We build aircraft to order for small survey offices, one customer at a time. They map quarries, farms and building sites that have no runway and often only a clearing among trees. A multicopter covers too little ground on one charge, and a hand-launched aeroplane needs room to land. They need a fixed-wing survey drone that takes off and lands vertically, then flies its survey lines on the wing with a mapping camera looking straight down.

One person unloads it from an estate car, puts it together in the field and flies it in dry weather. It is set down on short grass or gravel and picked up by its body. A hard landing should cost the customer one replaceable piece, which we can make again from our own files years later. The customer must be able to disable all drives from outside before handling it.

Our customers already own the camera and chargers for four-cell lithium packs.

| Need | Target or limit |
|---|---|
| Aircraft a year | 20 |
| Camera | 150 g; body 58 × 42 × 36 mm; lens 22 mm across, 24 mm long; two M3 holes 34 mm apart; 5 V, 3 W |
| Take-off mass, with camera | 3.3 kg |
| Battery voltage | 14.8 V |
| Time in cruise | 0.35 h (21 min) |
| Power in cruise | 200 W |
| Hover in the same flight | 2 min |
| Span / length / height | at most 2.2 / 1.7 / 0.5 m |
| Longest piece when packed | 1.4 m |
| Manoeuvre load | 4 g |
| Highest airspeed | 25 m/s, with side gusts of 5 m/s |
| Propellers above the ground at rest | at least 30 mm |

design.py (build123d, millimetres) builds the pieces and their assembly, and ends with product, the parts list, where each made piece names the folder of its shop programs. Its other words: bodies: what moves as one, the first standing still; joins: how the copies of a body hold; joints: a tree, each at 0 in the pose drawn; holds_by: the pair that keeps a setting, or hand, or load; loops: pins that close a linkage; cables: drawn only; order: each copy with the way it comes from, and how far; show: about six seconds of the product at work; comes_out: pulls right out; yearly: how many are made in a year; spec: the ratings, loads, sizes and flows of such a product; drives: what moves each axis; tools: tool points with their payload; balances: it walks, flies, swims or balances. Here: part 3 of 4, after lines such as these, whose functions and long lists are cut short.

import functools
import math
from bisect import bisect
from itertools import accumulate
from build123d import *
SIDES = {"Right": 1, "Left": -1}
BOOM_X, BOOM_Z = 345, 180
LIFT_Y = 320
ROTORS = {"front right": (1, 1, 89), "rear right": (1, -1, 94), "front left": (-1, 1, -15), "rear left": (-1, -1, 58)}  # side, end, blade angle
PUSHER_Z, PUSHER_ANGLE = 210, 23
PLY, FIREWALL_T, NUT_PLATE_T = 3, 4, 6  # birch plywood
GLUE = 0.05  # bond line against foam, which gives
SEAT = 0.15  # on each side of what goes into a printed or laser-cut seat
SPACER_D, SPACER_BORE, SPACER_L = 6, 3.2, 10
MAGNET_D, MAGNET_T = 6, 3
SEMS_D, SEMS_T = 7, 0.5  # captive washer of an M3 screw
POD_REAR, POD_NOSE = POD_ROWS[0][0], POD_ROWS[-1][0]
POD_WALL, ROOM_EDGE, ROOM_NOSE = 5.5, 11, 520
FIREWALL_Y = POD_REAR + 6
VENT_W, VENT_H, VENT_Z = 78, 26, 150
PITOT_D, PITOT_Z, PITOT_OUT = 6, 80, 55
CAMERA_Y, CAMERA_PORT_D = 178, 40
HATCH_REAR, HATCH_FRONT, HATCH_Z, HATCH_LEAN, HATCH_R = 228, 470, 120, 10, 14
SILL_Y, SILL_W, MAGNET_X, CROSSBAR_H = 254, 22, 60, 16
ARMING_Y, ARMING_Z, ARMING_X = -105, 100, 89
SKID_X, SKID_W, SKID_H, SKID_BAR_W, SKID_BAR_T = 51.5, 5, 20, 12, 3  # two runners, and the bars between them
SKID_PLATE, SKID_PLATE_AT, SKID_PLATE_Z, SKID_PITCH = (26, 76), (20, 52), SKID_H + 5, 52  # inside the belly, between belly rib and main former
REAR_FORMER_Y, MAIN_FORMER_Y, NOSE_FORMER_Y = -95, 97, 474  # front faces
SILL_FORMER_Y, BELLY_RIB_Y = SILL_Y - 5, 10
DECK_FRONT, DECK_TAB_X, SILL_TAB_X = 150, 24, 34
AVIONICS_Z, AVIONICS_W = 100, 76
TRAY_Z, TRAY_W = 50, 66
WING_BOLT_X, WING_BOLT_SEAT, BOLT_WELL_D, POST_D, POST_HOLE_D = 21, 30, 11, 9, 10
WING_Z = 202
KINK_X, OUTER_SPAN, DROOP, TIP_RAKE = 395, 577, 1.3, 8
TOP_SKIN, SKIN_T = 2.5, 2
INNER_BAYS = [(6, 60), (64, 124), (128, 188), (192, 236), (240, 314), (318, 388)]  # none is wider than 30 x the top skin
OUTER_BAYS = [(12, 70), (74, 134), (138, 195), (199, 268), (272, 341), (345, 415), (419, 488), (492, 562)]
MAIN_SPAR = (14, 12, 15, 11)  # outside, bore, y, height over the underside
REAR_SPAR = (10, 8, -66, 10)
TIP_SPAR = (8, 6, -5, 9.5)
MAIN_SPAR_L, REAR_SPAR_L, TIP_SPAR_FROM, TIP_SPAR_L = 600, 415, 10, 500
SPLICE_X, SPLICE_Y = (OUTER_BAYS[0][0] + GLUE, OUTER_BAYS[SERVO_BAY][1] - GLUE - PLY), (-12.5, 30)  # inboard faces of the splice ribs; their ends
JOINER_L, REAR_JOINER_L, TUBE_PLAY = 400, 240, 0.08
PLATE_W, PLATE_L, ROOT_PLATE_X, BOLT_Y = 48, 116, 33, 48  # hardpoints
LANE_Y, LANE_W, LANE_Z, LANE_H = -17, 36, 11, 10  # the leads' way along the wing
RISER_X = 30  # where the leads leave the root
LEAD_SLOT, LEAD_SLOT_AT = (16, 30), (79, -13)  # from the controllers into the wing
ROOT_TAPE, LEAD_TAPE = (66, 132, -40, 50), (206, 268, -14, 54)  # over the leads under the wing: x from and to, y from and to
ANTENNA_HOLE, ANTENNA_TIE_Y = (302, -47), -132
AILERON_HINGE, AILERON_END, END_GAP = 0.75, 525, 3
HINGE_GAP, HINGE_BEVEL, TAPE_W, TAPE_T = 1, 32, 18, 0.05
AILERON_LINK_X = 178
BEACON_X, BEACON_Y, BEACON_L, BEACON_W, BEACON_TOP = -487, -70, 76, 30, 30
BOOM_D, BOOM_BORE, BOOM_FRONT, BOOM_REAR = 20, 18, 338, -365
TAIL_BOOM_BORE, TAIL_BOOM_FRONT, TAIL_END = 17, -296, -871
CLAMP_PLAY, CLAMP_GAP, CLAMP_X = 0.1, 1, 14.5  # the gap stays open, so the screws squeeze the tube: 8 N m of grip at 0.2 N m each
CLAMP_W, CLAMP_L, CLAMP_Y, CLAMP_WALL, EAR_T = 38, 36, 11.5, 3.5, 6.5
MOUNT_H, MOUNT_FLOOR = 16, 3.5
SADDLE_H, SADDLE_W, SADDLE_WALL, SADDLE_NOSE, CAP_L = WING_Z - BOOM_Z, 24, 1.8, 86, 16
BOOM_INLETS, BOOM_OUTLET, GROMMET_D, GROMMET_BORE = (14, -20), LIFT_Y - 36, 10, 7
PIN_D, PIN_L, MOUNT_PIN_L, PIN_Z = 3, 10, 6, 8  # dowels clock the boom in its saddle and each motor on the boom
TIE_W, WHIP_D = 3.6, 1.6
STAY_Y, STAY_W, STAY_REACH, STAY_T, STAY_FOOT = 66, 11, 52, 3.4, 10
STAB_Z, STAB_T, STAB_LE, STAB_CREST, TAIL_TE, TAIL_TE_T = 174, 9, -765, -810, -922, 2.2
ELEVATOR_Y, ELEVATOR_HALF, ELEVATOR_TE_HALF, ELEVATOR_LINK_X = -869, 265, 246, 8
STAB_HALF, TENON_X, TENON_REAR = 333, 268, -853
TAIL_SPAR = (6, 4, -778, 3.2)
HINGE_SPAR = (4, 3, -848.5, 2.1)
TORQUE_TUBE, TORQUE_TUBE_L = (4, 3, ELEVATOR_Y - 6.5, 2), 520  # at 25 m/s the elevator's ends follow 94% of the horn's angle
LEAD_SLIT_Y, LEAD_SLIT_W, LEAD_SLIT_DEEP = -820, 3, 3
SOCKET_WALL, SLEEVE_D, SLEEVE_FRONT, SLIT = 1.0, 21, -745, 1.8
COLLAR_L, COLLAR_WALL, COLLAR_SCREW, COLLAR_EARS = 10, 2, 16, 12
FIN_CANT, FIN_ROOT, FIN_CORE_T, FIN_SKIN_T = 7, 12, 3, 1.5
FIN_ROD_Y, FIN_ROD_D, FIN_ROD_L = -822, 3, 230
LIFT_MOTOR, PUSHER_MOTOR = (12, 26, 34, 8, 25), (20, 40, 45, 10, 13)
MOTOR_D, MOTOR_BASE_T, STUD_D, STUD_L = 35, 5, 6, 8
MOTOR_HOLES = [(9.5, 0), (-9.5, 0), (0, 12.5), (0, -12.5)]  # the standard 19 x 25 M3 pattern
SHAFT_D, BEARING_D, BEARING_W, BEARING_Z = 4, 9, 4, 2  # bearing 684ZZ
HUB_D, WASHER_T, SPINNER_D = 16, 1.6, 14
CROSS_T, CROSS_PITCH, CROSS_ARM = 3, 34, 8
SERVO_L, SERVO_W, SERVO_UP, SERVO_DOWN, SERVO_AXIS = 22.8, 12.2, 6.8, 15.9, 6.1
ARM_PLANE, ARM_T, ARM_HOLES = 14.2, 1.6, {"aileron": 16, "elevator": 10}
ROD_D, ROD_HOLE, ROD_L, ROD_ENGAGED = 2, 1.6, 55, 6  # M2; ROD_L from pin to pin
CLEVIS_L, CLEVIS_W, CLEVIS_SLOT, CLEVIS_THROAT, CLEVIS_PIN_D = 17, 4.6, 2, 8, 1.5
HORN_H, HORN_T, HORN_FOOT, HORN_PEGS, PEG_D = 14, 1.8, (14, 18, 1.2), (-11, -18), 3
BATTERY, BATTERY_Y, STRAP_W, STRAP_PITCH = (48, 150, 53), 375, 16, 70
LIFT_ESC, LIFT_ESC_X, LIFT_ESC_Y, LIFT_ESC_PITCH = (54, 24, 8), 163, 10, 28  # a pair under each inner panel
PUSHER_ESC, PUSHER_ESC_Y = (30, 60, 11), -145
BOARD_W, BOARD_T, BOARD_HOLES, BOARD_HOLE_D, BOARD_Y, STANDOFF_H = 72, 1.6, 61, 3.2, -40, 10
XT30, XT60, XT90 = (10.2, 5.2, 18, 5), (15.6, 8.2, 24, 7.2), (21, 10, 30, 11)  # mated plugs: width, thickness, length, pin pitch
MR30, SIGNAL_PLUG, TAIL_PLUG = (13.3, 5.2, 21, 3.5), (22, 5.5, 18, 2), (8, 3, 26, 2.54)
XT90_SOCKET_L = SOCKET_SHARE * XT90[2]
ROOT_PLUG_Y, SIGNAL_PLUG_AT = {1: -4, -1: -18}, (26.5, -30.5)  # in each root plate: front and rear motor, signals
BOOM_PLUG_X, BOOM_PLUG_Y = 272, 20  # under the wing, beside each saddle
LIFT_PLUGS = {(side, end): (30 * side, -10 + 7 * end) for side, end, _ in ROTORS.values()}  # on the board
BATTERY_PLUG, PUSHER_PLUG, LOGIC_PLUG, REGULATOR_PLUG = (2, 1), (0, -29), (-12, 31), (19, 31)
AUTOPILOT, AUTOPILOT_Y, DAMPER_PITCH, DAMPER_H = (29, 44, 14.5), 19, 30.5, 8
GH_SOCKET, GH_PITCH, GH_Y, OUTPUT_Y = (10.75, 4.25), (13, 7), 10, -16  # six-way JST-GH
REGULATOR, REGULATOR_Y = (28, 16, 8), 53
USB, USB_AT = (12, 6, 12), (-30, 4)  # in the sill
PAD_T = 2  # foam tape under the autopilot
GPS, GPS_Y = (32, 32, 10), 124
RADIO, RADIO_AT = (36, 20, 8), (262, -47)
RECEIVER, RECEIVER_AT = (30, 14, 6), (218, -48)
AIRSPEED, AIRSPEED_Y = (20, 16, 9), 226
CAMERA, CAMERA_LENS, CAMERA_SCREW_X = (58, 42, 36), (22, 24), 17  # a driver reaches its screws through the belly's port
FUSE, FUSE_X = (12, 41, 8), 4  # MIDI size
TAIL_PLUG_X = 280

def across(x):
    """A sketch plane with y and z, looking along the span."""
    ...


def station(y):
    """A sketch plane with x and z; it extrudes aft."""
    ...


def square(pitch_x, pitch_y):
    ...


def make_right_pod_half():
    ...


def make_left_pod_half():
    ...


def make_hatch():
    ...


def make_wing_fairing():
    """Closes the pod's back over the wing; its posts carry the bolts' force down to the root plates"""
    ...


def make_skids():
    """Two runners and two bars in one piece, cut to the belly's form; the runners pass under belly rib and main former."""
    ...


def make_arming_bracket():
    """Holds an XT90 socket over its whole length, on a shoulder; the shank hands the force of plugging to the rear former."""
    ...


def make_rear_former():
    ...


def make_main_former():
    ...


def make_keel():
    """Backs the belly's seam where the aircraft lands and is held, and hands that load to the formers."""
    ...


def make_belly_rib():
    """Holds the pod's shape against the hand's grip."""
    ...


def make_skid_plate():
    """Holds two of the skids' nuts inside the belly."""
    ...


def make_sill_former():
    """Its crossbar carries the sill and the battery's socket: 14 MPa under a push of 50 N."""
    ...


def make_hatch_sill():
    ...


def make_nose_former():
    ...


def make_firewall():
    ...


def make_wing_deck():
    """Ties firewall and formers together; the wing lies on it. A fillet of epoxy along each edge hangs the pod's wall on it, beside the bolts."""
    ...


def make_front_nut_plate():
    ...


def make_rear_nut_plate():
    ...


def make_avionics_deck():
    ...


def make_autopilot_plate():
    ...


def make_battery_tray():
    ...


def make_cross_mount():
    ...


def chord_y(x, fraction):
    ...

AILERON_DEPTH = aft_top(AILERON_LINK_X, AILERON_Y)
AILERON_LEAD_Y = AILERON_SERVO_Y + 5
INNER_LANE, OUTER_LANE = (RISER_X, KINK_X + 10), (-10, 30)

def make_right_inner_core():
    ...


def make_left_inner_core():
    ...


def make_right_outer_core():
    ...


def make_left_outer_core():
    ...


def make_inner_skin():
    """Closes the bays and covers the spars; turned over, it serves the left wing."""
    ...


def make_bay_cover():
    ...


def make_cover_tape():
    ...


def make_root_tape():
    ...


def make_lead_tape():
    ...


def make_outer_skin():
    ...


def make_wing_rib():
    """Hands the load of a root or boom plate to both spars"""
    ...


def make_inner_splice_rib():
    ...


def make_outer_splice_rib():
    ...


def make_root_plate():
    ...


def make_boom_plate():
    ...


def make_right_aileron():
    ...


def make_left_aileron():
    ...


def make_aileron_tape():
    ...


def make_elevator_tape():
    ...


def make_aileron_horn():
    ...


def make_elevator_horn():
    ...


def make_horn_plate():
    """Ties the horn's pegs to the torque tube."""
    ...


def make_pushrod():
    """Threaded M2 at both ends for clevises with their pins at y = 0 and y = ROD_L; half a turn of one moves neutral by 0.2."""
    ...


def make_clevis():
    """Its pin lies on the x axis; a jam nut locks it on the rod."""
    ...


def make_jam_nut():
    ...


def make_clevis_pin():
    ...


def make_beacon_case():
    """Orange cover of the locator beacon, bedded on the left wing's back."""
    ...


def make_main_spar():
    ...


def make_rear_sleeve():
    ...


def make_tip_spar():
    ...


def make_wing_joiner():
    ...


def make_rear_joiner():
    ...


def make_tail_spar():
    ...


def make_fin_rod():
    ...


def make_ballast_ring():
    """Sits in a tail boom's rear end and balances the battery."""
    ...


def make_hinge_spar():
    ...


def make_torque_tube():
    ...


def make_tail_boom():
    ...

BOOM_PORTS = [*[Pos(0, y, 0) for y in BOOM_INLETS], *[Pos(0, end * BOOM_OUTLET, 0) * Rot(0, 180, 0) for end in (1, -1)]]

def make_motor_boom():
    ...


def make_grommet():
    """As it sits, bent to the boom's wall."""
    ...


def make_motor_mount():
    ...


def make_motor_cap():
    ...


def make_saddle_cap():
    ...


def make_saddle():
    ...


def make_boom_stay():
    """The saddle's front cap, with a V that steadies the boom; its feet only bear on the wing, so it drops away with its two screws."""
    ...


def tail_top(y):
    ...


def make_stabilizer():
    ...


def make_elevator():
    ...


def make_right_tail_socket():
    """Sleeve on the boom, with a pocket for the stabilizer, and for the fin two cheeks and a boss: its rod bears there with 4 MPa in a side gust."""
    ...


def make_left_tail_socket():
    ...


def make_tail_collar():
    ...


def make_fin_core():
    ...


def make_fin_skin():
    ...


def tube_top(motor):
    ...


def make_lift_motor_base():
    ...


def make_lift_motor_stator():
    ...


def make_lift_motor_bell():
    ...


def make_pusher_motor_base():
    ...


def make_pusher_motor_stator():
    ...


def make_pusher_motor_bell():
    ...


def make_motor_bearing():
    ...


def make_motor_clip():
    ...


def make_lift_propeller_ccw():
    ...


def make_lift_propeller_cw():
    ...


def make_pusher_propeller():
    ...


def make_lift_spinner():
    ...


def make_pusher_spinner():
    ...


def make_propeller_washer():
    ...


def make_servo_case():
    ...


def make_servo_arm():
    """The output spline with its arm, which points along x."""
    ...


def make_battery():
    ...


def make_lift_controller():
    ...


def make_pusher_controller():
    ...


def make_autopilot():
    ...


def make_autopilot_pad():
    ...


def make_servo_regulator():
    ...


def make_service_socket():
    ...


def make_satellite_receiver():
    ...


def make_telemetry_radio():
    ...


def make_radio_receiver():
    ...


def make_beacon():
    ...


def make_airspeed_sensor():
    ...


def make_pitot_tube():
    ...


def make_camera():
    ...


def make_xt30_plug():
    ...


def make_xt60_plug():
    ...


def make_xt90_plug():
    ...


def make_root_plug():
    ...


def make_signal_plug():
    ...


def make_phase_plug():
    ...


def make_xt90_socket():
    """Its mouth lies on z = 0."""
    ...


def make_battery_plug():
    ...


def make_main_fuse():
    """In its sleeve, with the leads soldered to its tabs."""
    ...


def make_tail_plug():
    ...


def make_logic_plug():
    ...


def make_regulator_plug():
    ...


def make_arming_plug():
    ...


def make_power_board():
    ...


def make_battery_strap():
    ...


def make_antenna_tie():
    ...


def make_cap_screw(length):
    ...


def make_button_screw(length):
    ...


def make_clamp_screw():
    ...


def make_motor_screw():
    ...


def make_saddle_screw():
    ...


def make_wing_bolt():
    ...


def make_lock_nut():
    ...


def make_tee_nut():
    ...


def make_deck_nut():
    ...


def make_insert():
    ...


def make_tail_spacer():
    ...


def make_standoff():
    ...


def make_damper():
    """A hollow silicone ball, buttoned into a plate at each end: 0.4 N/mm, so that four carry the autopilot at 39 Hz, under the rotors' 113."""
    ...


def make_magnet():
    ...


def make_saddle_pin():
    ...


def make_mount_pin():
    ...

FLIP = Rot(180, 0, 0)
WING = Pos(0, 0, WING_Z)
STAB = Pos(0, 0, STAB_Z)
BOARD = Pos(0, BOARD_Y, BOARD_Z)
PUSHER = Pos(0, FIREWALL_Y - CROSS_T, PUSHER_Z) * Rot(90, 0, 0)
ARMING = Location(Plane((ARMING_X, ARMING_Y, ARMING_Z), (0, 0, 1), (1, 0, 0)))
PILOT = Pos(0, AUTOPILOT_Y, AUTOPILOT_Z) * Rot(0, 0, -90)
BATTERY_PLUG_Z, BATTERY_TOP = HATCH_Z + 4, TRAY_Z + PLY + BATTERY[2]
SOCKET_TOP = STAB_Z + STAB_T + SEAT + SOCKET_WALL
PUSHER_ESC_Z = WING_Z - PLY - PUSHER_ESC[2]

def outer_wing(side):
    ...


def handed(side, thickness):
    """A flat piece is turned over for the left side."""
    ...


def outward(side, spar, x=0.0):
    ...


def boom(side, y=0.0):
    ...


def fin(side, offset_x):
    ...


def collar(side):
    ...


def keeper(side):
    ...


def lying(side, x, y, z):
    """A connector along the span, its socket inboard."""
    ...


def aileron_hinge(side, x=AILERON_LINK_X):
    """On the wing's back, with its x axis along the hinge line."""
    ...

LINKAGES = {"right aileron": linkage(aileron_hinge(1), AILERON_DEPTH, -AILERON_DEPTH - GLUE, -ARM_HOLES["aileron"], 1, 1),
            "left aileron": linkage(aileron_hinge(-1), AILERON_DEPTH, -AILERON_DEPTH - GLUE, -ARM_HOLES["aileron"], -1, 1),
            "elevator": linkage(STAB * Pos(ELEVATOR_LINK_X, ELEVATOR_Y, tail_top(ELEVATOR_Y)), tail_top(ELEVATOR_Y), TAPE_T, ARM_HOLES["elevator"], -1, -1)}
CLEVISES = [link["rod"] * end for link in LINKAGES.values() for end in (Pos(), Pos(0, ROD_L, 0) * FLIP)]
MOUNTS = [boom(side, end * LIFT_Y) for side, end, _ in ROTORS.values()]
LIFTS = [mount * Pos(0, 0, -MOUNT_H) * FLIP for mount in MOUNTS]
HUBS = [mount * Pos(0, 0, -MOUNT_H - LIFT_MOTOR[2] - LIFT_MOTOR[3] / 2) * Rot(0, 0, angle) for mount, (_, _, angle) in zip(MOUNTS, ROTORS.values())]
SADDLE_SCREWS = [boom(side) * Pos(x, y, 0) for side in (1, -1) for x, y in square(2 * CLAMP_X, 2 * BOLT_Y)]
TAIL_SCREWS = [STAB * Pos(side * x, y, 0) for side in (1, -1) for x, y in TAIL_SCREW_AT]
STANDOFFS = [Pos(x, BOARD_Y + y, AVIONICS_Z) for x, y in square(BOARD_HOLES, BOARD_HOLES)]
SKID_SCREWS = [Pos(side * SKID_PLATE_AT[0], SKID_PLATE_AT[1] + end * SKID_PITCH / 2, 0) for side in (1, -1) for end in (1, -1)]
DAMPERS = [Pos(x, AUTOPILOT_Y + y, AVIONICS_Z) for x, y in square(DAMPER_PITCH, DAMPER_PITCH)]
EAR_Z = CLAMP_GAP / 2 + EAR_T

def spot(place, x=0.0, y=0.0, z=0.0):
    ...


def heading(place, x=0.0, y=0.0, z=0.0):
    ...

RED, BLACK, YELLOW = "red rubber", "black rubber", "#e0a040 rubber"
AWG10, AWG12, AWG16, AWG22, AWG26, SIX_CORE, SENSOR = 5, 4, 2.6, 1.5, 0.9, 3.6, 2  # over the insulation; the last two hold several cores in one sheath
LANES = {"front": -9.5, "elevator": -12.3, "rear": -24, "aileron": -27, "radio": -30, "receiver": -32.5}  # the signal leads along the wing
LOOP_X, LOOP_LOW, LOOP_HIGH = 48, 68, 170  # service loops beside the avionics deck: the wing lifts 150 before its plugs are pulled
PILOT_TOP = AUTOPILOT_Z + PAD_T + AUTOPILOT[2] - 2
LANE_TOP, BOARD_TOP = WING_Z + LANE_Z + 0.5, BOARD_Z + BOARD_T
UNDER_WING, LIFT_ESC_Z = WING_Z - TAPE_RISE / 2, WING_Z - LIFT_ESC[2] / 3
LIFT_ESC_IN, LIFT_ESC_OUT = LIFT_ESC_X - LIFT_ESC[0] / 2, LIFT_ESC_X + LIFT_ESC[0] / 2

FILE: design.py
def lead(d, finish, *corners):
    """A cable along straight runs, each corner rounded to a little over three diameters."""
    corners = [Vector(c) for c in corners]
    ways = [(b - a).normalized() for a, b in zip(corners, corners[1:])]
    through = [(corners[0], ways[0])]
    for corner, before, after in zip(corners[1:], ways, ways[1:]):
        ease = max(3.2 * d * math.tan(math.radians(before.get_angle(after)) / 2), 3)
        through += [(corner - before * ease, before), (corner + after * ease, after)]
    through.append((corners[-1], ways[-1]))
    return {"d": d, "finish": finish, "through": [["airframe", tuple(at), tuple(way)] for at, way in through]}


def servo_lead(*corners):
    """Ground, 5 V and signal, side by side."""
    return [lead(AWG26, finish, *[Vector(c) + Vector(k, k, k) * 0.7 * AWG26 for c in corners]) for k, finish in ((-1, BLACK), (0, RED), (1, YELLOW))]


def output(number, rise=22):
    """Up from one of the autopilot's outputs, counted from its middle."""
    at = spot(PILOT, 2.54 * number, OUTPUT_Y)[:2]
    return [(*at, PILOT_TOP), (*at, PILOT_TOP + rise)]


def port(column, row, rise):
    """Up from one of the autopilot's sensor sockets."""
    at = spot(PILOT, column * GH_PITCH[0] / 2, GH_Y + row * GH_PITCH[1])[:2]
    return [(*at, PILOT_TOP), (*at, PILOT_TOP + rise)]


def sided(side, *corners):
    return [(side * x, y, z) for x, y, z in corners]


def signal_pin(name):
    """Where a lead meets the signal plug at the root."""
    return SIGNAL_PLUG_AT[0] + 3 * (list(LANES).index(name) - 2.5), SIGNAL_PLUG_AT[1]


def signal_loop(side, name, start):
    """From the autopilot, down and up again through a service loop, to a root's signal plug."""
    (x, y), (_, ahead, high), out = signal_pin(name), start[-1], LOOP_X + 5 + 2.2 * list(LANES).index(name)
    return [*start, *sided(side, (out, ahead, high), (out, ahead, LOOP_LOW), (out, y, LOOP_LOW), (out, y, LOOP_HIGH - 8), (x, y, LOOP_HIGH), (x, y, WING_Z + PLY - SIGNAL_PLUG[2]))]


def signal_root(name):
    """From the root's signal socket into a lane of the right wing."""
    at, over = signal_pin(name), LANE_TOP + 4
    return [(*at, WING_Z + PLY), (*at, over), (ROOT_PLATE_X + 10, LANES[name], over), (ROOT_PLATE_X + 18, LANES[name], LANE_TOP)]


def through_skin(lane_y, y):
    """On from a lane, out through the slot and under the root tape."""
    x = LEAD_SLOT_AT[0]
    return [(x - 13, lane_y, LANE_TOP), (x + 4, lane_y, UNDER_WING), (x + 14, lane_y, UNDER_WING), (LIFT_ESC_IN - 8, y, UNDER_WING)]


def phase_leads(side, end, finish, k):
    """From a controller to its plug, and from there through saddle and boom to the motor; k: -1, 0 or 1, its place among the three."""
    place, plug_z = Vector(0, -1.5).rotate(Axis.Z, 120 * k), WING_Z - MR30[1] / 2
    start_y, plug_y = (y + end * LIFT_ESC_PITCH / 2 + k * MR30[3] for y in (LIFT_ESC_Y, BOOM_PLUG_Y))
    inlet, outlet, x = BOOM_INLETS[end < 0] + place.X, end * BOOM_OUTLET + place.X, place.Y - 0.3
    high, lift = SADDLE_H - 3 + place.Y, end * place.X
    in_boom = [(-SADDLE_W / 2 - 7, inlet, high), (x, inlet, high), (x, inlet, lift - 3), (x, outlet, lift + 3),
               (x, outlet, lift - MOUNT_H - 3), ((k % 3 - 1) * AWG16, end * (LIFT_Y - MOTOR_D / 2), -MOUNT_H - MOTOR_BASE_T / 2)]  # side by side into the base, clear of the bell
    return [lead(AWG16, finish, *sided(side, (LIFT_ESC_OUT, start_y, LIFT_ESC_Z), (LIFT_ESC_OUT + 4, start_y, LIFT_ESC_Z), (LEAD_TAPE[0] - 2, plug_y, plug_z), (BOOM_PLUG_X, plug_y, plug_z))),
            lead(AWG16, finish, *sided(side, *[(BOOM_PLUG_X + MR30[2] + on, plug_y, plug_z) for on in (0, 8)], *[spot(boom(1), *at) for at in in_boom]))]


def lift_leads(side, end):
    name, middle, (plug_x, plug_y, _) = "front" if end > 0 else "rear", LIFT_ESC_Y + end * LIFT_ESC_PITCH / 2, spot(BOARD, *LIFT_PLUGS[1, end])
    leads, plug_top = [], BOARD_TOP + XT30[2]
    for finish, pin in ((RED, XT30[3] / 2), (BLACK, -XT30[3] / 2)):
        start, y = plug_y + pin, ROOT_PLUG_Y[end] + pin
        leads += [lead(AWG16, finish, *sided(side, (plug_x, start, plug_top), (plug_x, start, plug_top + 12), (LOOP_X, start, plug_top + 12), (LOOP_X, start, LOOP_LOW + 5 * end + pin),
                                             (LOOP_X, y, LOOP_LOW + 5 * end + pin), (LOOP_X, y, LOOP_HIGH), (RISER_X, y, LOOP_HIGH), (RISER_X, y, WING_Z + PLY - XT30[2]))),
                  lead(AWG16, finish, *sided(side, (RISER_X, y, WING_Z + PLY), (RISER_X, y, LANE_TOP), *through_skin(y, middle + pin), (LIFT_ESC_IN, middle + pin, LIFT_ESC_Z)))]
    return [*leads, *servo_lead(*signal_loop(side, name, output(side * (2.5 + end / 2)))),
            *servo_lead(*sided(side, *signal_root(name), *through_skin(LANES[name], middle - 8), (LIFT_ESC_IN, middle - 8, LIFT_ESC_Z))),
            *[cable for k, finish in enumerate((BLACK, RED, YELLOW), -1) for cable in phase_leads(side, end, finish, k)]]


def aileron_lead(side):
    y, end = LANES["aileron"], (AILERON_LEAD_Y, SERVO_W / 2)
    outboard = [spot(outer_wing(1), x, *at) for x, at in ((OUTER_LANE[1], (y, LANE_Z)), (OUTER_BAYS[0][1] - 10, end), (AILERON_LINK_X - ARM_PLANE - SERVO_DOWN, end))]
    return [*servo_lead(*signal_loop(side, "aileron", output(side * 4))), *servo_lead(*sided(side, *signal_root("aileron"), (KINK_X, y, LANE_TOP), *outboard))]


def elevator_lead():
    over, slit, under = SOCKET_TOP + TAIL_PLUG[1] / 2, STAB_Z + STAB_T - 1.7, WING_Z - TAIL_PLUG[1] / 2
    drop, plug_in = (BOOM_X + 2.2, BOOM_INLETS[0]), TAIL_PLUG_X + TAIL_PLUG[2]
    return [*servo_lead(*signal_loop(1, "elevator", output(1))),
            *servo_lead(*signal_root("elevator"), *through_skin(LANES["elevator"], LIFT_ESC_Y), (LIFT_ESC_OUT + 4, LIFT_ESC_Y, under), (LEAD_TAPE[0] - 2, BOOM_PLUG_Y, under),
                        (BOOM_PLUG_X, BOOM_PLUG_Y, under)),
            *servo_lead(*[(BOOM_PLUG_X + TAIL_PLUG[2] + on, BOOM_PLUG_Y, under) for on in (0, 5)], (BOOM_X - SADDLE_W, drop[1], under - 6), (BOOM_X - 8, drop[1], under - 6),
                        (*drop, under - 4), (*drop, BOOM_Z), (BOOM_X + 5, -10, BOOM_Z), (BOOM_X + 5, BOOM_REAR, BOOM_Z), (BOOM_X, TAIL_END - 8, BOOM_Z + 3),
                        (BOOM_X - 14, TAIL_END - 8, over + 6), (plug_in + 6, LEAD_SLIT_Y, over), (plug_in, LEAD_SLIT_Y, over)),
            *servo_lead((TAIL_PLUG_X, LEAD_SLIT_Y, over), (TENON_X - 2, LEAD_SLIT_Y, over), (TENON_X - 18, LEAD_SLIT_Y, slit),
                        (ELEVATOR_LINK_X + ARM_PLANE + SERVO_DOWN, LEAD_SLIT_Y, slit))]


def supply_leads():
    """Plus and minus lie side by side, low in the pod, so that their fields cancel at the compass; their twist is left off"""
    pin, tab_y, on_pack, low = XT90[3] / 2, BATTERY_Y + BATTERY[1] / 2 - 8, BATTERY_TOP + FUSE[2] / 2, 72
    socket_z, arming_x, (inlet_x, inlet_y, _), inlet_z = BATTERY_PLUG_Z - XT90_SOCKET_L, ARMING_X - XT90_SOCKET_L, spot(BOARD, *BATTERY_PLUG), BOARD_TOP + XT90[2]
    plug_top = socket_z + XT90[2]

    def from_pack(k):
        return [(k * pin, tab_y, BATTERY_TOP), (k * pin, tab_y - 14, on_pack)]

    def to_plug(k):
        return [(k * pin, SILL_Y + 50, on_pack), (k * pin, SILL_Y + 34, plug_top + 18), (k * pin, SILL_Y, plug_top + 18), (k * pin, SILL_Y, plug_top)]

    def aft(k):
        return [(k * pin, SILL_Y, socket_z), (k * pin, SILL_Y, low + 10), *[(x + k * AWG10 / 2, y, low) for x, y in ((38, 210), (38, 60), (22, 0), (22, -50))]]

    def to_board(k):
        return [(36 + k * AWG10 / 2, ARMING_Y, inlet_z + 18), (inlet_x + k * pin, inlet_y, inlet_z + 18), (inlet_x + k * pin, inlet_y, inlet_z)]

    return [lead(AWG10, RED, *from_pack(1), (pin, BATTERY_Y + FUSE[1] / 2, on_pack)), lead(AWG10, RED, (pin, BATTERY_Y - FUSE[1] / 2, on_pack), *to_plug(1)),
            lead(AWG10, BLACK, *from_pack(-1), *to_plug(-1)),
            lead(AWG10, RED, *aft(1), (25, ARMING_Y - 3, low + 14), (52, ARMING_Y, ARMING_Z - pin), (arming_x, ARMING_Y, ARMING_Z - pin)),
            lead(AWG10, RED, (arming_x, ARMING_Y, ARMING_Z + pin), (*to_board(1)[0][:2], ARMING_Z + pin), *to_board(1)),
            lead(AWG10, BLACK, *aft(-1), (22, ARMING_Y - 3, low + 14), *to_board(-1))]


def pusher_leads():
    front, rear, middle = PUSHER_ESC_Y + PUSHER_ESC[1] / 2, PUSHER_ESC_Y - PUSHER_ESC[1] / 2 + 5, PUSHER_ESC_Z + PUSHER_ESC[2] / 2
    plug_y, vent = BOARD_Y + PUSHER_PLUG[1], VENT_Z + 6
    return [*[lead(AWG12, finish, (x, plug_y, BOARD_TOP + XT60[2]), (x, plug_y, 155), (x, front + 6, middle), (x, front, middle))
              for finish, x in ((RED, XT60[3] / 2), (BLACK, -XT60[3] / 2))],
            *servo_lead(*output(-1), (-10, 0, 175), (-10, REAR_FORMER_Y, 180), (-10, front + 8, middle), (-10, front, middle)),
            *[lead(AWG12, finish, (x + 8, rear, PUSHER_ESC_Z), (x + 14, rear, vent), (x + 18, POD_REAR - 8, vent), (x, POD_REAR, PUSHER_Z - MOTOR_D / 2))
              for finish, x in ((BLACK, -AWG12), (RED, 0), (YELLOW, AWG12))]]


def regulator_leads():
    """From the board to the servos' regulator, and from there to the supply rail of the autopilot's outputs."""
    (x, y, _), half, z = spot(BOARD, *REGULATOR_PLUG), REGULATOR[0] / 2, AVIONICS_Z + PLY + REGULATOR[2] / 2
    leads = []
    for finish, k in ((RED, 1), (BLACK, -1)):  # ground lies toward -x, on the board's socket and on the bank
        bank = [(at[0] + 1.27 * k, *at[1:]) for at in output(0, 10)]
        leads += [lead(AWG22, finish, (x + k, y, BOARD_TOP + 8), (x + k, y, BOARD_TOP + 18), (32 + k, y + 16, BOARD_TOP + 12), (32 + k, REGULATOR_Y + k, z), (half, REGULATOR_Y + k, z)),
                  lead(AWG22, finish, *bank, (-32 + k, AUTOPILOT_Y + 6, bank[1][2]), (-32 + k, REGULATOR_Y - k, z), (-half, REGULATOR_Y - k, z))]
    return leads


def sensor_leads():
    tray, on_skin, logic = TRAY_Z + PLY, WING_Z + SKIN_T + 3, spot(BOARD, *LOGIC_PLUG)[:2]
    usb, usb_z = (USB_AT[0], SILL_Y + USB_AT[1]), PILOT_TOP - 6
    return [lead(SIX_CORE, RED, *port(1, -1, 14), (*logic, PILOT_TOP + 14), (*logic, BOARD_TOP + 8)),
            lead(SIX_CORE, BLACK, (-8, AUTOPILOT_Y + AUTOPILOT[0] / 2, usb_z), (-8, MAIN_FORMER_Y, usb_z), (usb[0], CAMERA_Y + 40, 92), (*usb, 92), (*usb, HATCH_Z - USB[2])),
            lead(SENSOR, BLACK, *port(-1, 0, 42), (0, DECK_FRONT + 7, PILOT_TOP + 42), (0, DECK_FRONT + 7, WING_Z + 5), (0, GPS_Y + GPS[1] / 2, WING_Z + 5)),
            lead(SENSOR, BLACK, *port(-1, 1, 28), (0, AIRSPEED_Y - 22, PILOT_TOP + 24), (0, AIRSPEED_Y - 22, tray + 4), (0, AIRSPEED_Y - AIRSPEED[1] / 2, tray + 4)),
            lead(SENSOR, BLACK, *port(-1, -1, 16), (-15, CAMERA_Y, PILOT_TOP + 16), (-15, CAMERA_Y, tray + CAMERA[2])),
            *[lead(SENSOR, BLACK, *signal_loop(1, name, port(1, row, 16 - 4 * row))) for row, name in enumerate(("receiver", "radio"))],
            *[lead(SENSOR, BLACK, *signal_root(name), (INNER_BAYS[3][0] + 4, LANES[name], LANE_TOP),
                   (x, LANES[name], on_skin), (x, y + size[1] / 2, on_skin))
              for name, size, (x, y) in (("receiver", RECEIVER, RECEIVER_AT), ("radio", RADIO, RADIO_AT))],
            *[lead(3, "clear", (0.6 * x, ROOM_NOSE - 6, PITOT_Z), (0.6 * x, ROOM_NOSE - 18, PITOT_Z), (x - 36, NOSE_FORMER_Y - 24, PITOT_Z), (x - 36, SILL_Y, 68),
                   (x, AIRSPEED_Y, PITOT_Z), (x, AIRSPEED_Y, tray + AIRSPEED[2] + 4)) for x in (2.5, -2.5)]]


def antennas():
    """Stiff wire whips, tied to the boom: at 25 m/s they bend 8 aft, and the rear rotor is 30 away."""
    (x, y), under, edge = ANTENNA_HOLE, WING_Z - 4, chord_y(0, 1) + 12

    def to_tie(k):
        on_boom = (BOOM_X + k * WHIP_D / 2, BOOM_Z + (BOOM_D + WHIP_D) / 2)
        return [(x + k * WHIP_D, y, under), *[(on_boom[0], at, on_boom[1]) for at in (ANTENNA_TIE_Y + 14, edge + k * WHIP_D)]]

    return [lead(WHIP_D, "#b8a888 plastic", (RADIO_AT[0] + RADIO[0] / 2, y, WING_Z + 7), (x - WHIP_D, y, WING_Z + 7), *to_tie(-1),
                 (361, edge - WHIP_D, 191), (314, edge, 24)),
            lead(WHIP_D, "grey plastic", (*RECEIVER_AT, WING_Z + SKIN_T + RECEIVER[2]), (*RECEIVER_AT, WING_Z + 14),
                 *[(INNER_BAYS[3][1] + on, LANES["radio"], WING_Z + 14) for on in (-6, 10)], (x + WHIP_D, y, WING_Z + 14), *to_tie(1),
                 (368, edge + WHIP_D, 192), (378, chord_y(0, 1), 190), (548, edge, 102), (533, edge, 60))]  # it passes behind the aileron's swing


if __name__ == "__main__":
    def copies(piece, places):
        return [place * piece for place in places]

    both = SIDES.values()
    assembly = Compound(children=[
        make_right_pod_half(),  # Right pod half-1
        make_left_pod_half(),  # Left pod half-1
        make_hatch(),  # Hatch-1
        make_wing_fairing(),  # Wing fairing-1
        make_arming_bracket(),  # Arming bracket-1
        Location(station(REAR_FORMER_Y)) * make_rear_former(),  # Rear former-1
        Location(station(MAIN_FORMER_Y)) * make_main_former(),  # Main former-1
        Location(station(SILL_FORMER_Y)) * make_sill_former(),  # Sill former-1
        Location(station(BELLY_RIB_Y)) * make_belly_rib(),  # Belly rib-1
        Location(across(-PLY / 2)) * make_keel(),  # Keel-1
        *copies(make_skid_plate(), [Pos(side * SKID_PLATE_AT[0], SKID_PLATE_AT[1], SKID_PLATE_Z) for side in both]),  # Skid plate
        *copies(make_tee_nut(), [place * Pos(0, 0, SKID_PLATE_Z + PLY) for place in SKID_SCREWS]),  # Skid nut
        Pos(0, 0, -GLUE) * make_skids(),  # Skids-1
        *copies(make_cap_screw(12), [place * Pos(0, 0, SKID_H - GLUE - SKID_BAR_T) * FLIP for place in SKID_SCREWS]),  # Skid screw
        Location(station(NOSE_FORMER_Y)) * make_nose_former(),  # Nose former-1
        Location(station(FIREWALL_Y + FIREWALL_T)) * make_firewall(),  # Firewall-1
        Pos(0, SILL_Y, HATCH_Z - PLY) * make_hatch_sill(),  # Hatch sill-1
        Pos(0, 0, WING_Z - PLY) * make_wing_deck(),  # Wing deck-1
        Pos(0, 0, AVIONICS_Z) * make_avionics_deck(),  # Avionics deck-1
        Pos(0, 0, TRAY_Z) * make_battery_tray(),  # Battery tray-1
        *copies(make_magnet(), [Pos(side * MAGNET_X, SILL_Y, z) for z in (HATCH_Z - MAGNET_T, HATCH_Z) for side in both]),  # Magnet
        WING * Pos(0, BOLT_Y, -PLY - NUT_PLATE_T) * make_front_nut_plate(),  # Front nut plate-1
        WING * Pos(0, -BOLT_Y, -PLY) * FLIP * make_rear_nut_plate(),  # Rear nut plate-1
        *copies(make_deck_nut(), [WING * Pos(x, y, -PLY - NUT_PLATE_T) * FLIP for x, y in square(2 * WING_BOLT_X, 2 * BOLT_Y)]),  # Deck nut
        *copies(make_wing_bolt(), [WING * Pos(x, y, WING_BOLT_SEAT) for x, y in square(2 * WING_BOLT_X, 2 * BOLT_Y)]),  # Wing bolt

        WING * make_right_inner_core(),  # Right inner core-1
        WING * make_left_inner_core(),  # Left inner core-1
        outer_wing(1) * make_right_outer_core(),  # Right outer core-1
        outer_wing(-1) * make_left_outer_core(),  # Left outer core-1
        *copies(make_inner_skin(), [WING * handed(side, SKIN_T) for side in both]),  # Inner skin
        *copies(make_bay_cover(), [WING * handed(side, SKIN_T) for side in both]),  # Bay cover
        *copies(make_cover_tape(), [WING * handed(side, -TAPE_T) for side in both]),  # Cover tape
        *copies(make_root_tape(), [WING * Pos(side * sum(ROOT_TAPE[:2]) / 2, sum(ROOT_TAPE[2:]) / 2) for side in both]),  # Root tape
        *copies(make_lead_tape(), [WING * Pos(side * sum(LEAD_TAPE[:2]) / 2, sum(LEAD_TAPE[2:]) / 2) for side in both]),  # Lead tape
        *copies(make_outer_skin(), [outer_wing(side) * handed(side, SKIN_T) for side in both]),  # Outer skin
        *copies(make_main_spar(), [WING * outward(side, MAIN_SPAR) for side in both]),  # Main spar
        *copies(make_rear_sleeve(), [WING * outward(side, REAR_SPAR) for side in both]),  # Rear sleeve
        *copies(make_tip_spar(), [outer_wing(side) * outward(side, TIP_SPAR, TIP_SPAR_FROM) for side in both]),  # Tip spar
        *copies(make_inner_splice_rib(), [outer_wing(side) * Location(across(side * (SPLICE_X[0] + PLY / 2) - PLY / 2)) for side in both]),  # Inner splice rib
        *copies(make_outer_splice_rib(), [outer_wing(side) * Location(across(side * (SPLICE_X[1] + PLY / 2) - PLY / 2)) for side in both]),  # Outer splice rib
        WING * outward(1, MAIN_SPAR, -JOINER_L / 2) * make_wing_joiner(),  # Wing joiner-1
        WING * outward(1, REAR_SPAR, -REAR_JOINER_L / 2) * make_rear_joiner(),  # Rear joiner-1
        *copies(make_wing_rib(), [WING * Location(across(side * (x + edge * (PLATE_W - PLY) / 2) - PLY / 2)) for side in both for x in (ROOT_PLATE_X, BOOM_X) for edge in (-1, 1)]),  # Wing rib
        *copies(make_root_plate(), [WING * Pos(side * ROOT_PLATE_X, 0, 0) * handed(side, PLY) for side in both]),  # Root plate
        *copies(make_boom_plate(), [WING * Pos(side * BOOM_X, 0, 0) for side in both]),  # Boom plate
        outer_wing(1) * make_right_aileron(),  # Right aileron-1
        outer_wing(-1) * make_left_aileron(),  # Left aileron-1
        *copies(make_aileron_tape(), [aileron_hinge(side, (AILERON_END + END_GAP) / 2) for side in both]),  # Aileron tape
        *copies(make_aileron_horn(), [LINKAGES[name]["horn"] for name in ("right aileron", "left aileron")]),  # Aileron horn
        *copies(make_servo_case(), [link["case"] for link in LINKAGES.values()]),  # Servo case
        *copies(make_servo_arm(), [link["arm"] for link in LINKAGES.values()]),  # Servo arm
        *copies(make_pushrod(), [link["rod"] for link in LINKAGES.values()]),  # Pushrod
        *copies(make_clevis(), CLEVISES),  # Clevis
        *copies(make_clevis_pin(), CLEVISES),  # Clevis pin
        *copies(make_jam_nut(), [place * Pos(0, CLEVIS_L, 0) * Rot(-90, 0, 0) for place in CLEVISES]),  # Jam nut
        outer_wing(-1) * make_beacon_case(),  # Beacon case-1
        outer_wing(-1) * Pos(BEACON_X, BEACON_Y, BEACON_TOP - SOCKET_WALL) * FLIP * make_beacon(),  # Beacon-1

        *copies(make_motor_boom(), [boom(side) for side in both]),  # Motor boom
        *copies(make_tail_boom(), [boom(side, TAIL_END) * Rot(0, 0, 90) for side in both]),  # Tail boom
        *copies(make_ballast_ring(), [boom(side, TAIL_END) * Rot(0, 0, 90) for side in both]),  # Ballast ring
        *copies(make_grommet(), [boom(side) * port for side in both for port in BOOM_PORTS]),  # Grommet
        *copies(make_saddle(), [boom(side) for side in both]),  # Saddle
        *copies(make_saddle_pin(), [boom(side, BOLT_Y) * Pos(0, 0, PIN_Z) for side in both]),  # Saddle pin
        *copies(make_saddle_cap(), [boom(side, -BOLT_Y) * FLIP for side in both]),  # Saddle cap
        *copies(make_saddle_screw(), [place * Pos(0, 0, -EAR_Z) * FLIP for place in SADDLE_SCREWS]),  # Saddle screw
        *copies(make_tee_nut(), [place * Pos(0, 0, SADDLE_H + PLY) for place in SADDLE_SCREWS]),  # Saddle nut
        *copies(make_boom_stay(), [boom(side, STAY_Y) for side in both]),  # Boom stay
        *copies(make_motor_mount(), MOUNTS),  # Motor mount
        *copies(make_motor_cap(), MOUNTS),  # Motor cap
        *copies(make_mount_pin(), [mount * FLIP * Pos(0, 0, PIN_Z) for mount in MOUNTS]),  # Mount pin
        *copies(make_insert(), [mount * Pos(x, y, -CLAMP_GAP / 2) for mount in MOUNTS for x, y in square(2 * CLAMP_X, 2 * CLAMP_Y)]),  # Insert
        *copies(make_clamp_screw(), [mount * Pos(x, y, EAR_Z) for mount in MOUNTS for x, y in square(2 * CLAMP_X, 2 * CLAMP_Y)]),  # Clamp screw

        *copies(make_lift_motor_base(), LIFTS),  # Lift motor base
        *copies(make_lift_motor_stator(), LIFTS),  # Lift motor stator
        *copies(make_lift_motor_bell(), LIFTS),  # Lift motor bell
        *copies(make_motor_bearing(), [lift * Pos(0, 0, z) for lift in LIFTS for z in (BEARING_Z, tube_top(LIFT_MOTOR) - BEARING_W)]),  # Lift motor bearing
        *copies(make_motor_clip(), [lift * Pos(0, 0, BEARING_Z - 0.72) for lift in LIFTS]),  # Lift motor clip
        *copies(make_motor_screw(), [lift * Pos(x, y, -MOUNT_FLOOR) * FLIP for lift in LIFTS for x, y in MOTOR_HOLES]),  # Motor screw
        *copies(make_lift_propeller_ccw(), [HUBS[0], HUBS[3]]),  # Lift propeller CCW
        *copies(make_lift_propeller_cw(), [HUBS[1], HUBS[2]]),  # Lift propeller CW
        *copies(make_propeller_washer(), [lift * Pos(0, 0, sum(LIFT_MOTOR[2:4])) for lift in LIFTS]),  # Propeller washer
        *copies(make_lift_spinner(), [lift * Pos(0, 0, sum(LIFT_MOTOR[2:4]) + WASHER_T) for lift in LIFTS]),  # Lift spinner nut
        PUSHER * Pos(0, 0, -CROSS_T) * make_cross_mount(),  # Cross mount-1
        *copies(make_cap_screw(10), [PUSHER * Pos(x, y, 0) for x, y in square(CROSS_PITCH, CROSS_PITCH)]),  # Firewall screw
        *copies(make_tee_nut(), [PUSHER * Pos(x, y, -CROSS_T - FIREWALL_T) * FLIP for x, y in square(CROSS_PITCH, CROSS_PITCH)]),  # Firewall nut
        PUSHER * make_pusher_motor_base(),  # Pusher motor base-1
        PUSHER * make_pusher_motor_stator(),  # Pusher motor stator-1
        PUSHER * make_pusher_motor_bell(),  # Pusher motor bell-1
        *copies(make_motor_bearing(), [PUSHER * Pos(0, 0, z) for z in (BEARING_Z, tube_top(PUSHER_MOTOR) - BEARING_W)]),  # Pusher motor bearing
        PUSHER * Pos(0, 0, BEARING_Z - 0.72) * make_motor_clip(),  # Pusher motor clip-1
        *copies(make_motor_screw(), [PUSHER * Pos(x, y, -CROSS_T) * FLIP for x, y in MOTOR_HOLES]),  # Motor screw
        PUSHER * Pos(0, 0, PUSHER_MOTOR[2] + PUSHER_MOTOR[3] / 2) * Rot(0, 0, 90 - PUSHER_ANGLE) * FLIP * make_pusher_propeller(),  # Pusher propeller-1
        PUSHER * Pos(0, 0, sum(PUSHER_MOTOR[2:4])) * make_propeller_washer(),  # Propeller washer-5
        PUSHER * Pos(0, 0, sum(PUSHER_MOTOR[2:4]) + WASHER_T) * make_pusher_spinner(),  # Pusher spinner nut-1

        STAB * make_stabilizer(),  # Stabilizer-1
        STAB * outward(1, TAIL_SPAR, -STAB_HALF) * make_tail_spar(),  # Tail spar-1
        STAB * outward(1, HINGE_SPAR, -STAB_HALF) * make_hinge_spar(),  # Hinge spar-1
        STAB * outward(1, TORQUE_TUBE, -TORQUE_TUBE_L / 2) * make_torque_tube(),  # Torque tube-1
        STAB * make_elevator(),  # Elevator-1
        STAB * Pos(0, ELEVATOR_Y, tail_top(ELEVATOR_Y)) * make_elevator_tape(),  # Elevator tape-1
        LINKAGES["elevator"]["horn"] * make_elevator_horn(),  # Elevator horn-1
        STAB * Pos(ELEVATOR_LINK_X, ELEVATOR_Y, -HORN_FOOT[2]) * make_horn_plate(),  # Horn plate-1
        boom(1) * make_right_tail_socket(),  # Right tail socket-1
        boom(-1) * make_left_tail_socket(),  # Left tail socket-1
        *copies(make_tail_collar(), [collar(side) for side in both]),  # Tail collar
        *copies(make_insert(), [keeper(side) for side in both]),  # Insert
        *copies(make_button_screw(8), [keeper(side) for side in both]),  # Keeper screw
        *copies(make_tail_spacer(), [place * Pos(0, 0, -SEAT) for place in TAIL_SCREWS]),  # Tail spacer
        *copies(make_button_screw(16), [place * Pos(0, 0, -SEAT - SOCKET_WALL) * FLIP for place in TAIL_SCREWS]),  # Tail screw
        *copies(make_lock_nut(), [place * Pos(0, 0, SPACER_L - SEAT) for place in TAIL_SCREWS]),  # Lock nut
        *copies(make_cap_screw(16), [collar(side) * Pos(COLLAR_SCREW, 0, -COLLAR_EARS / 2) * FLIP for side in both]),  # Collar screw
        *copies(make_lock_nut(), [collar(side) * Pos(COLLAR_SCREW, 0, COLLAR_EARS / 2) for side in both]),  # Lock nut
        *copies(make_fin_core(), [fin(side, -FIN_CORE_T / 2) for side in both]),  # Fin core
        *copies(make_fin_skin(), [fin(side, x) for side in both for x in (FIN_CORE_T / 2, -FIN_CORE_T / 2 - FIN_SKIN_T)]),  # Fin skin
        *copies(make_fin_rod(), [fin(side, 0) * Pos(FIN_ROD_Y, FIN_ROOT, 0) * Rot(0, 0, 90) for side in both]),  # Fin rod

        Pos(0, BATTERY_Y, TRAY_Z + PLY) * make_battery(),  # Battery-1
        *copies(make_battery_strap(), [Pos(0, BATTERY_Y + end * STRAP_PITCH / 2, TRAY_Z + PLY) for end in (1, -1)]),  # Battery strap
        Pos(0, SILL_Y, BATTERY_PLUG_Z) * make_xt90_socket(),  # Battery socket-1
        Pos(0, SILL_Y, BATTERY_PLUG_Z) * make_battery_plug(),  # Battery plug-1
        Pos(0, SILL_Y, HATCH_Z) * Pos(*USB_AT) * make_service_socket(),  # Service socket-1
        Pos(FUSE_X, BATTERY_Y, BATTERY_TOP) * make_main_fuse(),  # Main fuse-1
        lying(1, TAIL_PLUG_X, LEAD_SLIT_Y, SOCKET_TOP + TAIL_PLUG[1] / 2) * make_tail_plug(),  # Tail plug-1
        lying(1, BOOM_PLUG_X, BOOM_PLUG_Y, WING_Z - TAIL_PLUG[1] / 2) * make_tail_plug(),  # Tail plug-2
        *copies(make_phase_plug(), [lying(side, BOOM_PLUG_X, BOOM_PLUG_Y + end * LIFT_ESC_PITCH / 2, WING_Z - MR30[1] / 2) for side, end, _ in ROTORS.values()]),  # Phase plug
        *copies(make_root_plug(), [WING * Pos(side * RISER_X, ROOT_PLUG_Y[end], PLY) * FLIP * Rot(0, 0, -90) for side, end, _ in ROTORS.values()]),  # Root plug
        *copies(make_signal_plug(), [WING * Pos(side * SIGNAL_PLUG_AT[0], SIGNAL_PLUG_AT[1], PLY) * FLIP for side in both]),  # Signal plug
        boom(1, ANTENNA_TIE_Y) * make_antenna_tie(),  # Antenna tie-1
        ARMING * make_xt90_socket(),  # Arming socket-1
        ARMING * make_arming_plug(),  # Arming plug-1
        BOARD * make_power_board(),  # Power board-1
        *copies(make_xt30_plug(), [BOARD * Pos(*at, BOARD_T) * Rot(0, 0, 90) for at in LIFT_PLUGS.values()]),  # XT30 plug
        BOARD * Pos(*PUSHER_PLUG, BOARD_T) * make_xt60_plug(),  # XT60 plug-1
        BOARD * Pos(*BATTERY_PLUG, BOARD_T) * make_xt90_plug(),  # XT90 plug-1
        BOARD * Pos(*LOGIC_PLUG, BOARD_T) * make_logic_plug(),  # Logic plug-1
        BOARD * Pos(*REGULATOR_PLUG, BOARD_T) * make_regulator_plug(),  # Regulator plug-1
        Pos(0, REGULATOR_Y, AVIONICS_Z + PLY) * make_servo_regulator(),  # Servo regulator-1
        *copies(make_standoff(), [place * Pos(0, 0, PLY) for place in STANDOFFS]),  # Standoff
        *copies(make_damper(), [place * Pos(0, 0, PLY) for place in DAMPERS]),  # Damper
        *copies(make_button_screw(6), [place * FLIP for place in STANDOFFS]),  # Deck screw
        *copies(make_button_screw(6), [place * Pos(0, 0, PLY + STANDOFF_H + BOARD_T) for place in STANDOFFS]),  # Deck screw
        PILOT * Pos(0, 0, -PLY) * make_autopilot_plate(),  # Autopilot plate-1
        PILOT * make_autopilot_pad(),  # Autopilot pad-1
        PILOT * Pos(0, 0, PAD_T) * make_autopilot(),  # Autopilot-1
        *copies(make_lift_controller(), [WING * Pos(side * LIFT_ESC_X, LIFT_ESC_Y + end * LIFT_ESC_PITCH / 2, -LIFT_ESC[2]) for side, end, _ in ROTORS.values()]),  # Lift controller
        Pos(0, PUSHER_ESC_Y, PUSHER_ESC_Z) * make_pusher_controller(),  # Pusher controller-1
        WING * Pos(0, GPS_Y, 0) * make_satellite_receiver(),  # Satellite receiver-1
        WING * Pos(*RADIO_AT, SKIN_T) * make_telemetry_radio(),  # Telemetry radio-1
        WING * Pos(*RECEIVER_AT, SKIN_T) * make_radio_receiver(),  # Radio receiver-1
        Pos(0, AIRSPEED_Y, TRAY_Z + PLY) * make_airspeed_sensor(),  # Airspeed sensor-1
        Pos(0, POD_NOSE, PITOT_Z) * Rot(-90, 0, 0) * make_pitot_tube(),  # Pitot tube-1
        Pos(0, CAMERA_Y, TRAY_Z + PLY) * make_camera(),  # Camera-1
        *copies(make_button_screw(8), [Pos(side * CAMERA_SCREW_X, CAMERA_Y, TRAY_Z) * FLIP for side in both]),  # Camera screw
    ])


def named(piece, first, last=None):
    return [f"{piece}-{k}" for k in range(first, (last or first) + 1)]


def share(piece, owner, each):
    """The copies that belong to one of several like units, which count from 1."""
    return named(piece, each * (owner - 1) + 1, each * owner)


def made(material, finish, *names):
    return {name: {"folder": name.lower().replace(" ", "_"), "material": material, "finish": finish} for name in names}


def bought(name, material, finish, grams, **more):
    return {"bought": name, "material": material, "finish": finish, "grams": grams, **more}


def thread(d, z0, z1, at=(0, 0), male=False):
    return {"male": male, "d": d, "pitch": {3: 0.5, 5: 0.8, 6: 1}[d], "from": [*at, z0], "to": [*at, z1]}


def rod_thread(y0, y1, male):
    return {"male": male, "d": ROD_D, "pitch": 0.4, "from": [0, y0, 0], "to": [0, y1, 0]}


def washer_screw(head, length, grams):
    return bought(f"{head} screw M3 x {length} with captive washer", "stainless steel 304", "blackened steel", grams, threads=[thread(3, 0, SEMS_T - length, male=True)])


def carbon(name, grams):
    return bought(f"carbon fibre {name}", "carbon fibre", "#1c1c1e plastic", grams)


def motor_pieces(prefix, name, motor, grams):
    stud = sum(motor[2:4])
    return {f"{prefix} base": bought(name, "aluminium 7075", "black anodised", grams[0], threads=[thread(3, 0, MOTOR_BASE_T, at) for at in MOTOR_HOLES]),
            f"{prefix} stator": bought(name, "copper on silicon steel", "copper", grams[1]),
            f"{prefix} bell": bought(name, "aluminium and steel", "black anodised", grams[2], threads=[thread(STUD_D, stud, stud + WASHER_T + STUD_L, male=True)]),
            f"{prefix} bearing": bought(name, "bearing steel 100Cr6", "steel", 1),
            f"{prefix} clip": bought(name, "spring steel", "blackened steel", 0.1)}


def motor_copies(prefix, k):
    return [f"{prefix} base-{k}", f"{prefix} stator-{k}", f"{prefix} bell-{k}", f"{prefix} clip-{k}", *share(f"{prefix} bearing", k, 2)]


def joined(how, holder, *others):
    return [[other, holder, how] for other in others]


UP, DOWN, AHEAD, AFT = (0, 0, 1), (0, 0, -1), (0, 1, 0), (0, -1, 0)


def put(what, way=None, travel=0, **more):
    return {"put": [what] if isinstance(what, str) else what, **({"from": way, "travel": travel} if way else {}), **more}


def group(name, *steps):
    return {"group": name, "steps": list(steps)}


HANDS = [(1, "Right", 1), (2, "Left", -1)]  # copy number, name, side
LIFT_PROPS = ["Lift propeller CCW-1", "Lift propeller CW-1", "Lift propeller CW-2", "Lift propeller CCW-2"]
SURFACES = {"right aileron": (["Right aileron-1", "Aileron horn-1"], "Aileron tape-1"), "left aileron": (["Left aileron-1", "Aileron horn-2"], "Aileron tape-2"),
            "elevator": (["Elevator-1", "Torque tube-1", "Elevator horn-1", "Horn plate-1"], "Elevator tape-1")}
LEVERAGE = {name: (HORN_H / ARM_HOLES["elevator"] if name == "elevator" else (HORN_H + AILERON_DEPTH) / ARM_HOLES["aileron"]) for name in SURFACES}
SERVO = "hobby servo micro 16 g, digital, metal gears, 5 V 1 A, 0.3 N m"
FRAME = ["Rear former-1", "Main former-1", "Sill former-1", "Nose former-1", "Firewall-1", "Keel-1", "Belly rib-1"]
BOARD_PLUGS = [*named("XT30 plug", 1, 4), "XT60 plug-1", "XT90 plug-1", "Logic plug-1", "Regulator plug-1"]
ONTO_NOSE, ONTO_HINGE = (0, 0.8, 0.6), (0, -0.6, 0.8)  # where a tape comes from, and then its control surface


def pod_steps():
    return [group("board", put("Power board-1"), put(BOARD_PLUGS, UP, 20)),
            group("avionics", put("Avionics deck-1"), put([*named("Standoff", 1, 4), "Servo regulator-1"], UP, 15), put(named("Deck screw", 1, 4), DOWN, 15),
                  put("@board", UP, 20), put(named("Deck screw", 5, 8), UP, 30), put(named("Damper", 1, 4), UP, 15), put("Autopilot plate-1", UP, 20),
                  put("Autopilot pad-1", UP, 20), put("Autopilot-1", UP, 30)),
            group("tray", put("Battery tray-1"), put(["Camera-1", "Airspeed sensor-1"], UP, 40), put(named("Camera screw", 1, 2), DOWN, 30)),
            *[group(f"{end} nuts", put(f"{end} nut plate-1"), put(share("Deck nut", k, 2), DOWN, 15)) for k, end in ((1, "Front"), (2, "Rear"))],
            group("sill", put("Hatch sill-1"), put(["Battery socket-1", "Service socket-1", *named("Magnet", 1, 2)], UP, 40)),
            group("deck", put("Wing deck-1"), put("Pusher controller-1", DOWN, 15), put("Satellite receiver-1", UP, 15)),
            group("firewall", put("Firewall-1"), put(named("Firewall nut", 1, 4), AHEAD, 15)),
            group("keel", put("Keel-1"), put("Belly rib-1", UP, 20)),
            group("frame", put("Main former-1"), put("@tray", AHEAD, 20), put("Sill former-1", AHEAD, 240), put("Nose former-1", AHEAD, 20), put("@sill", UP, 30),
                  put("@avionics", AFT, 20), put("Rear former-1", AFT, 20), put("@keel", DOWN, 90), put("@Front nuts", AFT, 10), put("@Rear nuts", AHEAD, 10),
                  put("@deck", UP, 30), put("@firewall", AFT, 20)),
            group("pusher", put("Cross mount-1"), put(motor_copies("Pusher motor", 1), AFT, 20), put(share("Motor screw", 5, 4), AHEAD, 20)),
            *[group(f"skid plate {k}", put(f"Skid plate-{k}"), put(share("Skid nut", k, 2), UP, 15)) for k in (1, 2)],
            group("left half", put("Left pod half-1"), put("@skid plate 2", UP, 30)),
            put("Right pod half-1"), put("@skid plate 1", UP, 30), put("@frame", (-1, 0, 0), 120), put("@left half", (-1, 0, 0), 120), put("Pitot tube-1", AHEAD, 40),
            put("Arming bracket-1", (1, 0, 0), 30), put("Arming socket-1", (1, 0, 0), 30), put("@pusher", AFT, 30), put(named("Firewall screw", 1, 4), AFT, 70),
            put("Skids-1", DOWN, 40), put(named("Skid screw", 1, 4), DOWN, 30)]


def rod_group(k):
    return group(f"rod {k}", put(f"Pushrod-{k}"), *[put(f"{piece}-{end}", heading(CLEVISES[end - 1], y=-1), 15) for end in (2 * k - 1, 2 * k) for piece in ("Jam nut", "Clevis")])


def rod_steps(k, way):
    """The clevises go over horn and arm, and are pinned from the side."""
    return [put(f"@rod {k}", way, 20), put(share("Clevis pin", k, 2), heading(CLEVISES[2 * k - 2], x=1), 10)]


def wing_steps(k, hand, side):
    out, below, above = (side, 0, 0), heading(outer_wing(side), z=-1), heading(outer_wing(side), z=1)
    skin = [group("radios", put("Bay cover-1"), put(["Telemetry radio-1", "Radio receiver-1"], UP, 15))] if side > 0 else [group("beacon", put("Beacon case-1"), put("Beacon-1", below, 25))]
    return [group(f"boom plate {k}", put(f"Boom plate-{k}"), put(share("Saddle nut", k, 4), UP, 15)),
            group(f"root plate {k}", put(f"Root plate-{k}"), put([*share("Root plug", k, 2), f"Signal plug-{k}"], UP, 25)),
            group(f"spars {k}", put(f"Main spar-{k}"), put([*share("Wing rib", k, 4), f"Inner splice rib-{k}", f"Outer splice rib-{k}"], out, MAIN_SPAR_L),
                  put(f"Rear sleeve-{k}", out, REAR_SPAR_L), put(f"Tip spar-{k}", heading(outer_wing(side), x=side), 200),
                  put(f"@root plate {k}", DOWN, 15), put(f"@boom plate {k}", DOWN, 15)),
            group(f"outer panel {k}", put(f"{hand} outer core-1"), put([f"Servo case-{k}", f"Servo arm-{k}"], below, 20)),
            group(f"aileron {k}", put(f"{hand} aileron-1"), put(f"Aileron tape-{k}", ONTO_NOSE, 20), put(f"Aileron horn-{k}", below, 15)),
            *skin, rod_group(k),
            group(f"wing {k}", put(f"{hand} inner core-1"), put(f"@spars {k}", DOWN, 40), put(f"@outer panel {k}", above, 60),
                  put(f"Inner skin-{k}", DOWN, 20), put("@radios" if side > 0 else f"Bay cover-{k}", DOWN, 20), put(f"Cover tape-{k}", DOWN, 10),
                  put(under_wing(k), DOWN, 15), put(f"Outer skin-{k}", below, 20), put(f"@aileron {k}", ONTO_HINGE, 70), *rod_steps(k, below),
                  put(["Wing joiner-1", "Rear joiner-1"], (-1, 0, 0), JOINER_L / 2 + 10) if side > 0 else put("@beacon", UP, 20))]


def under_wing(k):
    """What is taped under an inner panel."""
    return [*share("Lift controller", k, 2), *share("Phase plug", k, 2), f"Root tape-{k}", f"Lead tape-{k}", *["Tail plug-2"] * (k == 1)]


def lift_steps(k):
    return group(f"lift unit {k}", put(f"Motor mount-{k}"), put([*share("Insert", k, 4), f"Mount pin-{k}"], UP, 15),
                 put(motor_copies("Lift motor", k), DOWN, 20), put(share("Motor screw", k, 4), UP, 30))


def boom_steps(k):
    units = (2 * k - 1, 2 * k)
    return [*map(lift_steps, units),
            group(f"saddle {k}", put(f"Saddle-{k}"), put(f"Saddle pin-{k}", DOWN, 25)),
            group(f"boom {k}", put(f"Motor boom-{k}"), put(f"Tail boom-{k}", AFT, 80), put(f"Ballast ring-{k}", AFT, 50), put(share("Grommet", 2 * k - 1, 2), UP, 15), put(share("Grommet", 2 * k, 2), DOWN, 15),
                  *[put(f"@lift unit {unit}", DOWN, 30) for unit in units], put(share("Motor cap", k, 2), UP, 20), put(share("Clamp screw", k, 8), UP, 25),
                  put(f"@saddle {k}", UP, 25)),
            put(f"@boom {k}", DOWN, 40), put([f"Saddle cap-{k}", f"Boom stay-{k}"], DOWN, 45), put(share("Saddle screw", k, 4), DOWN, 45)]
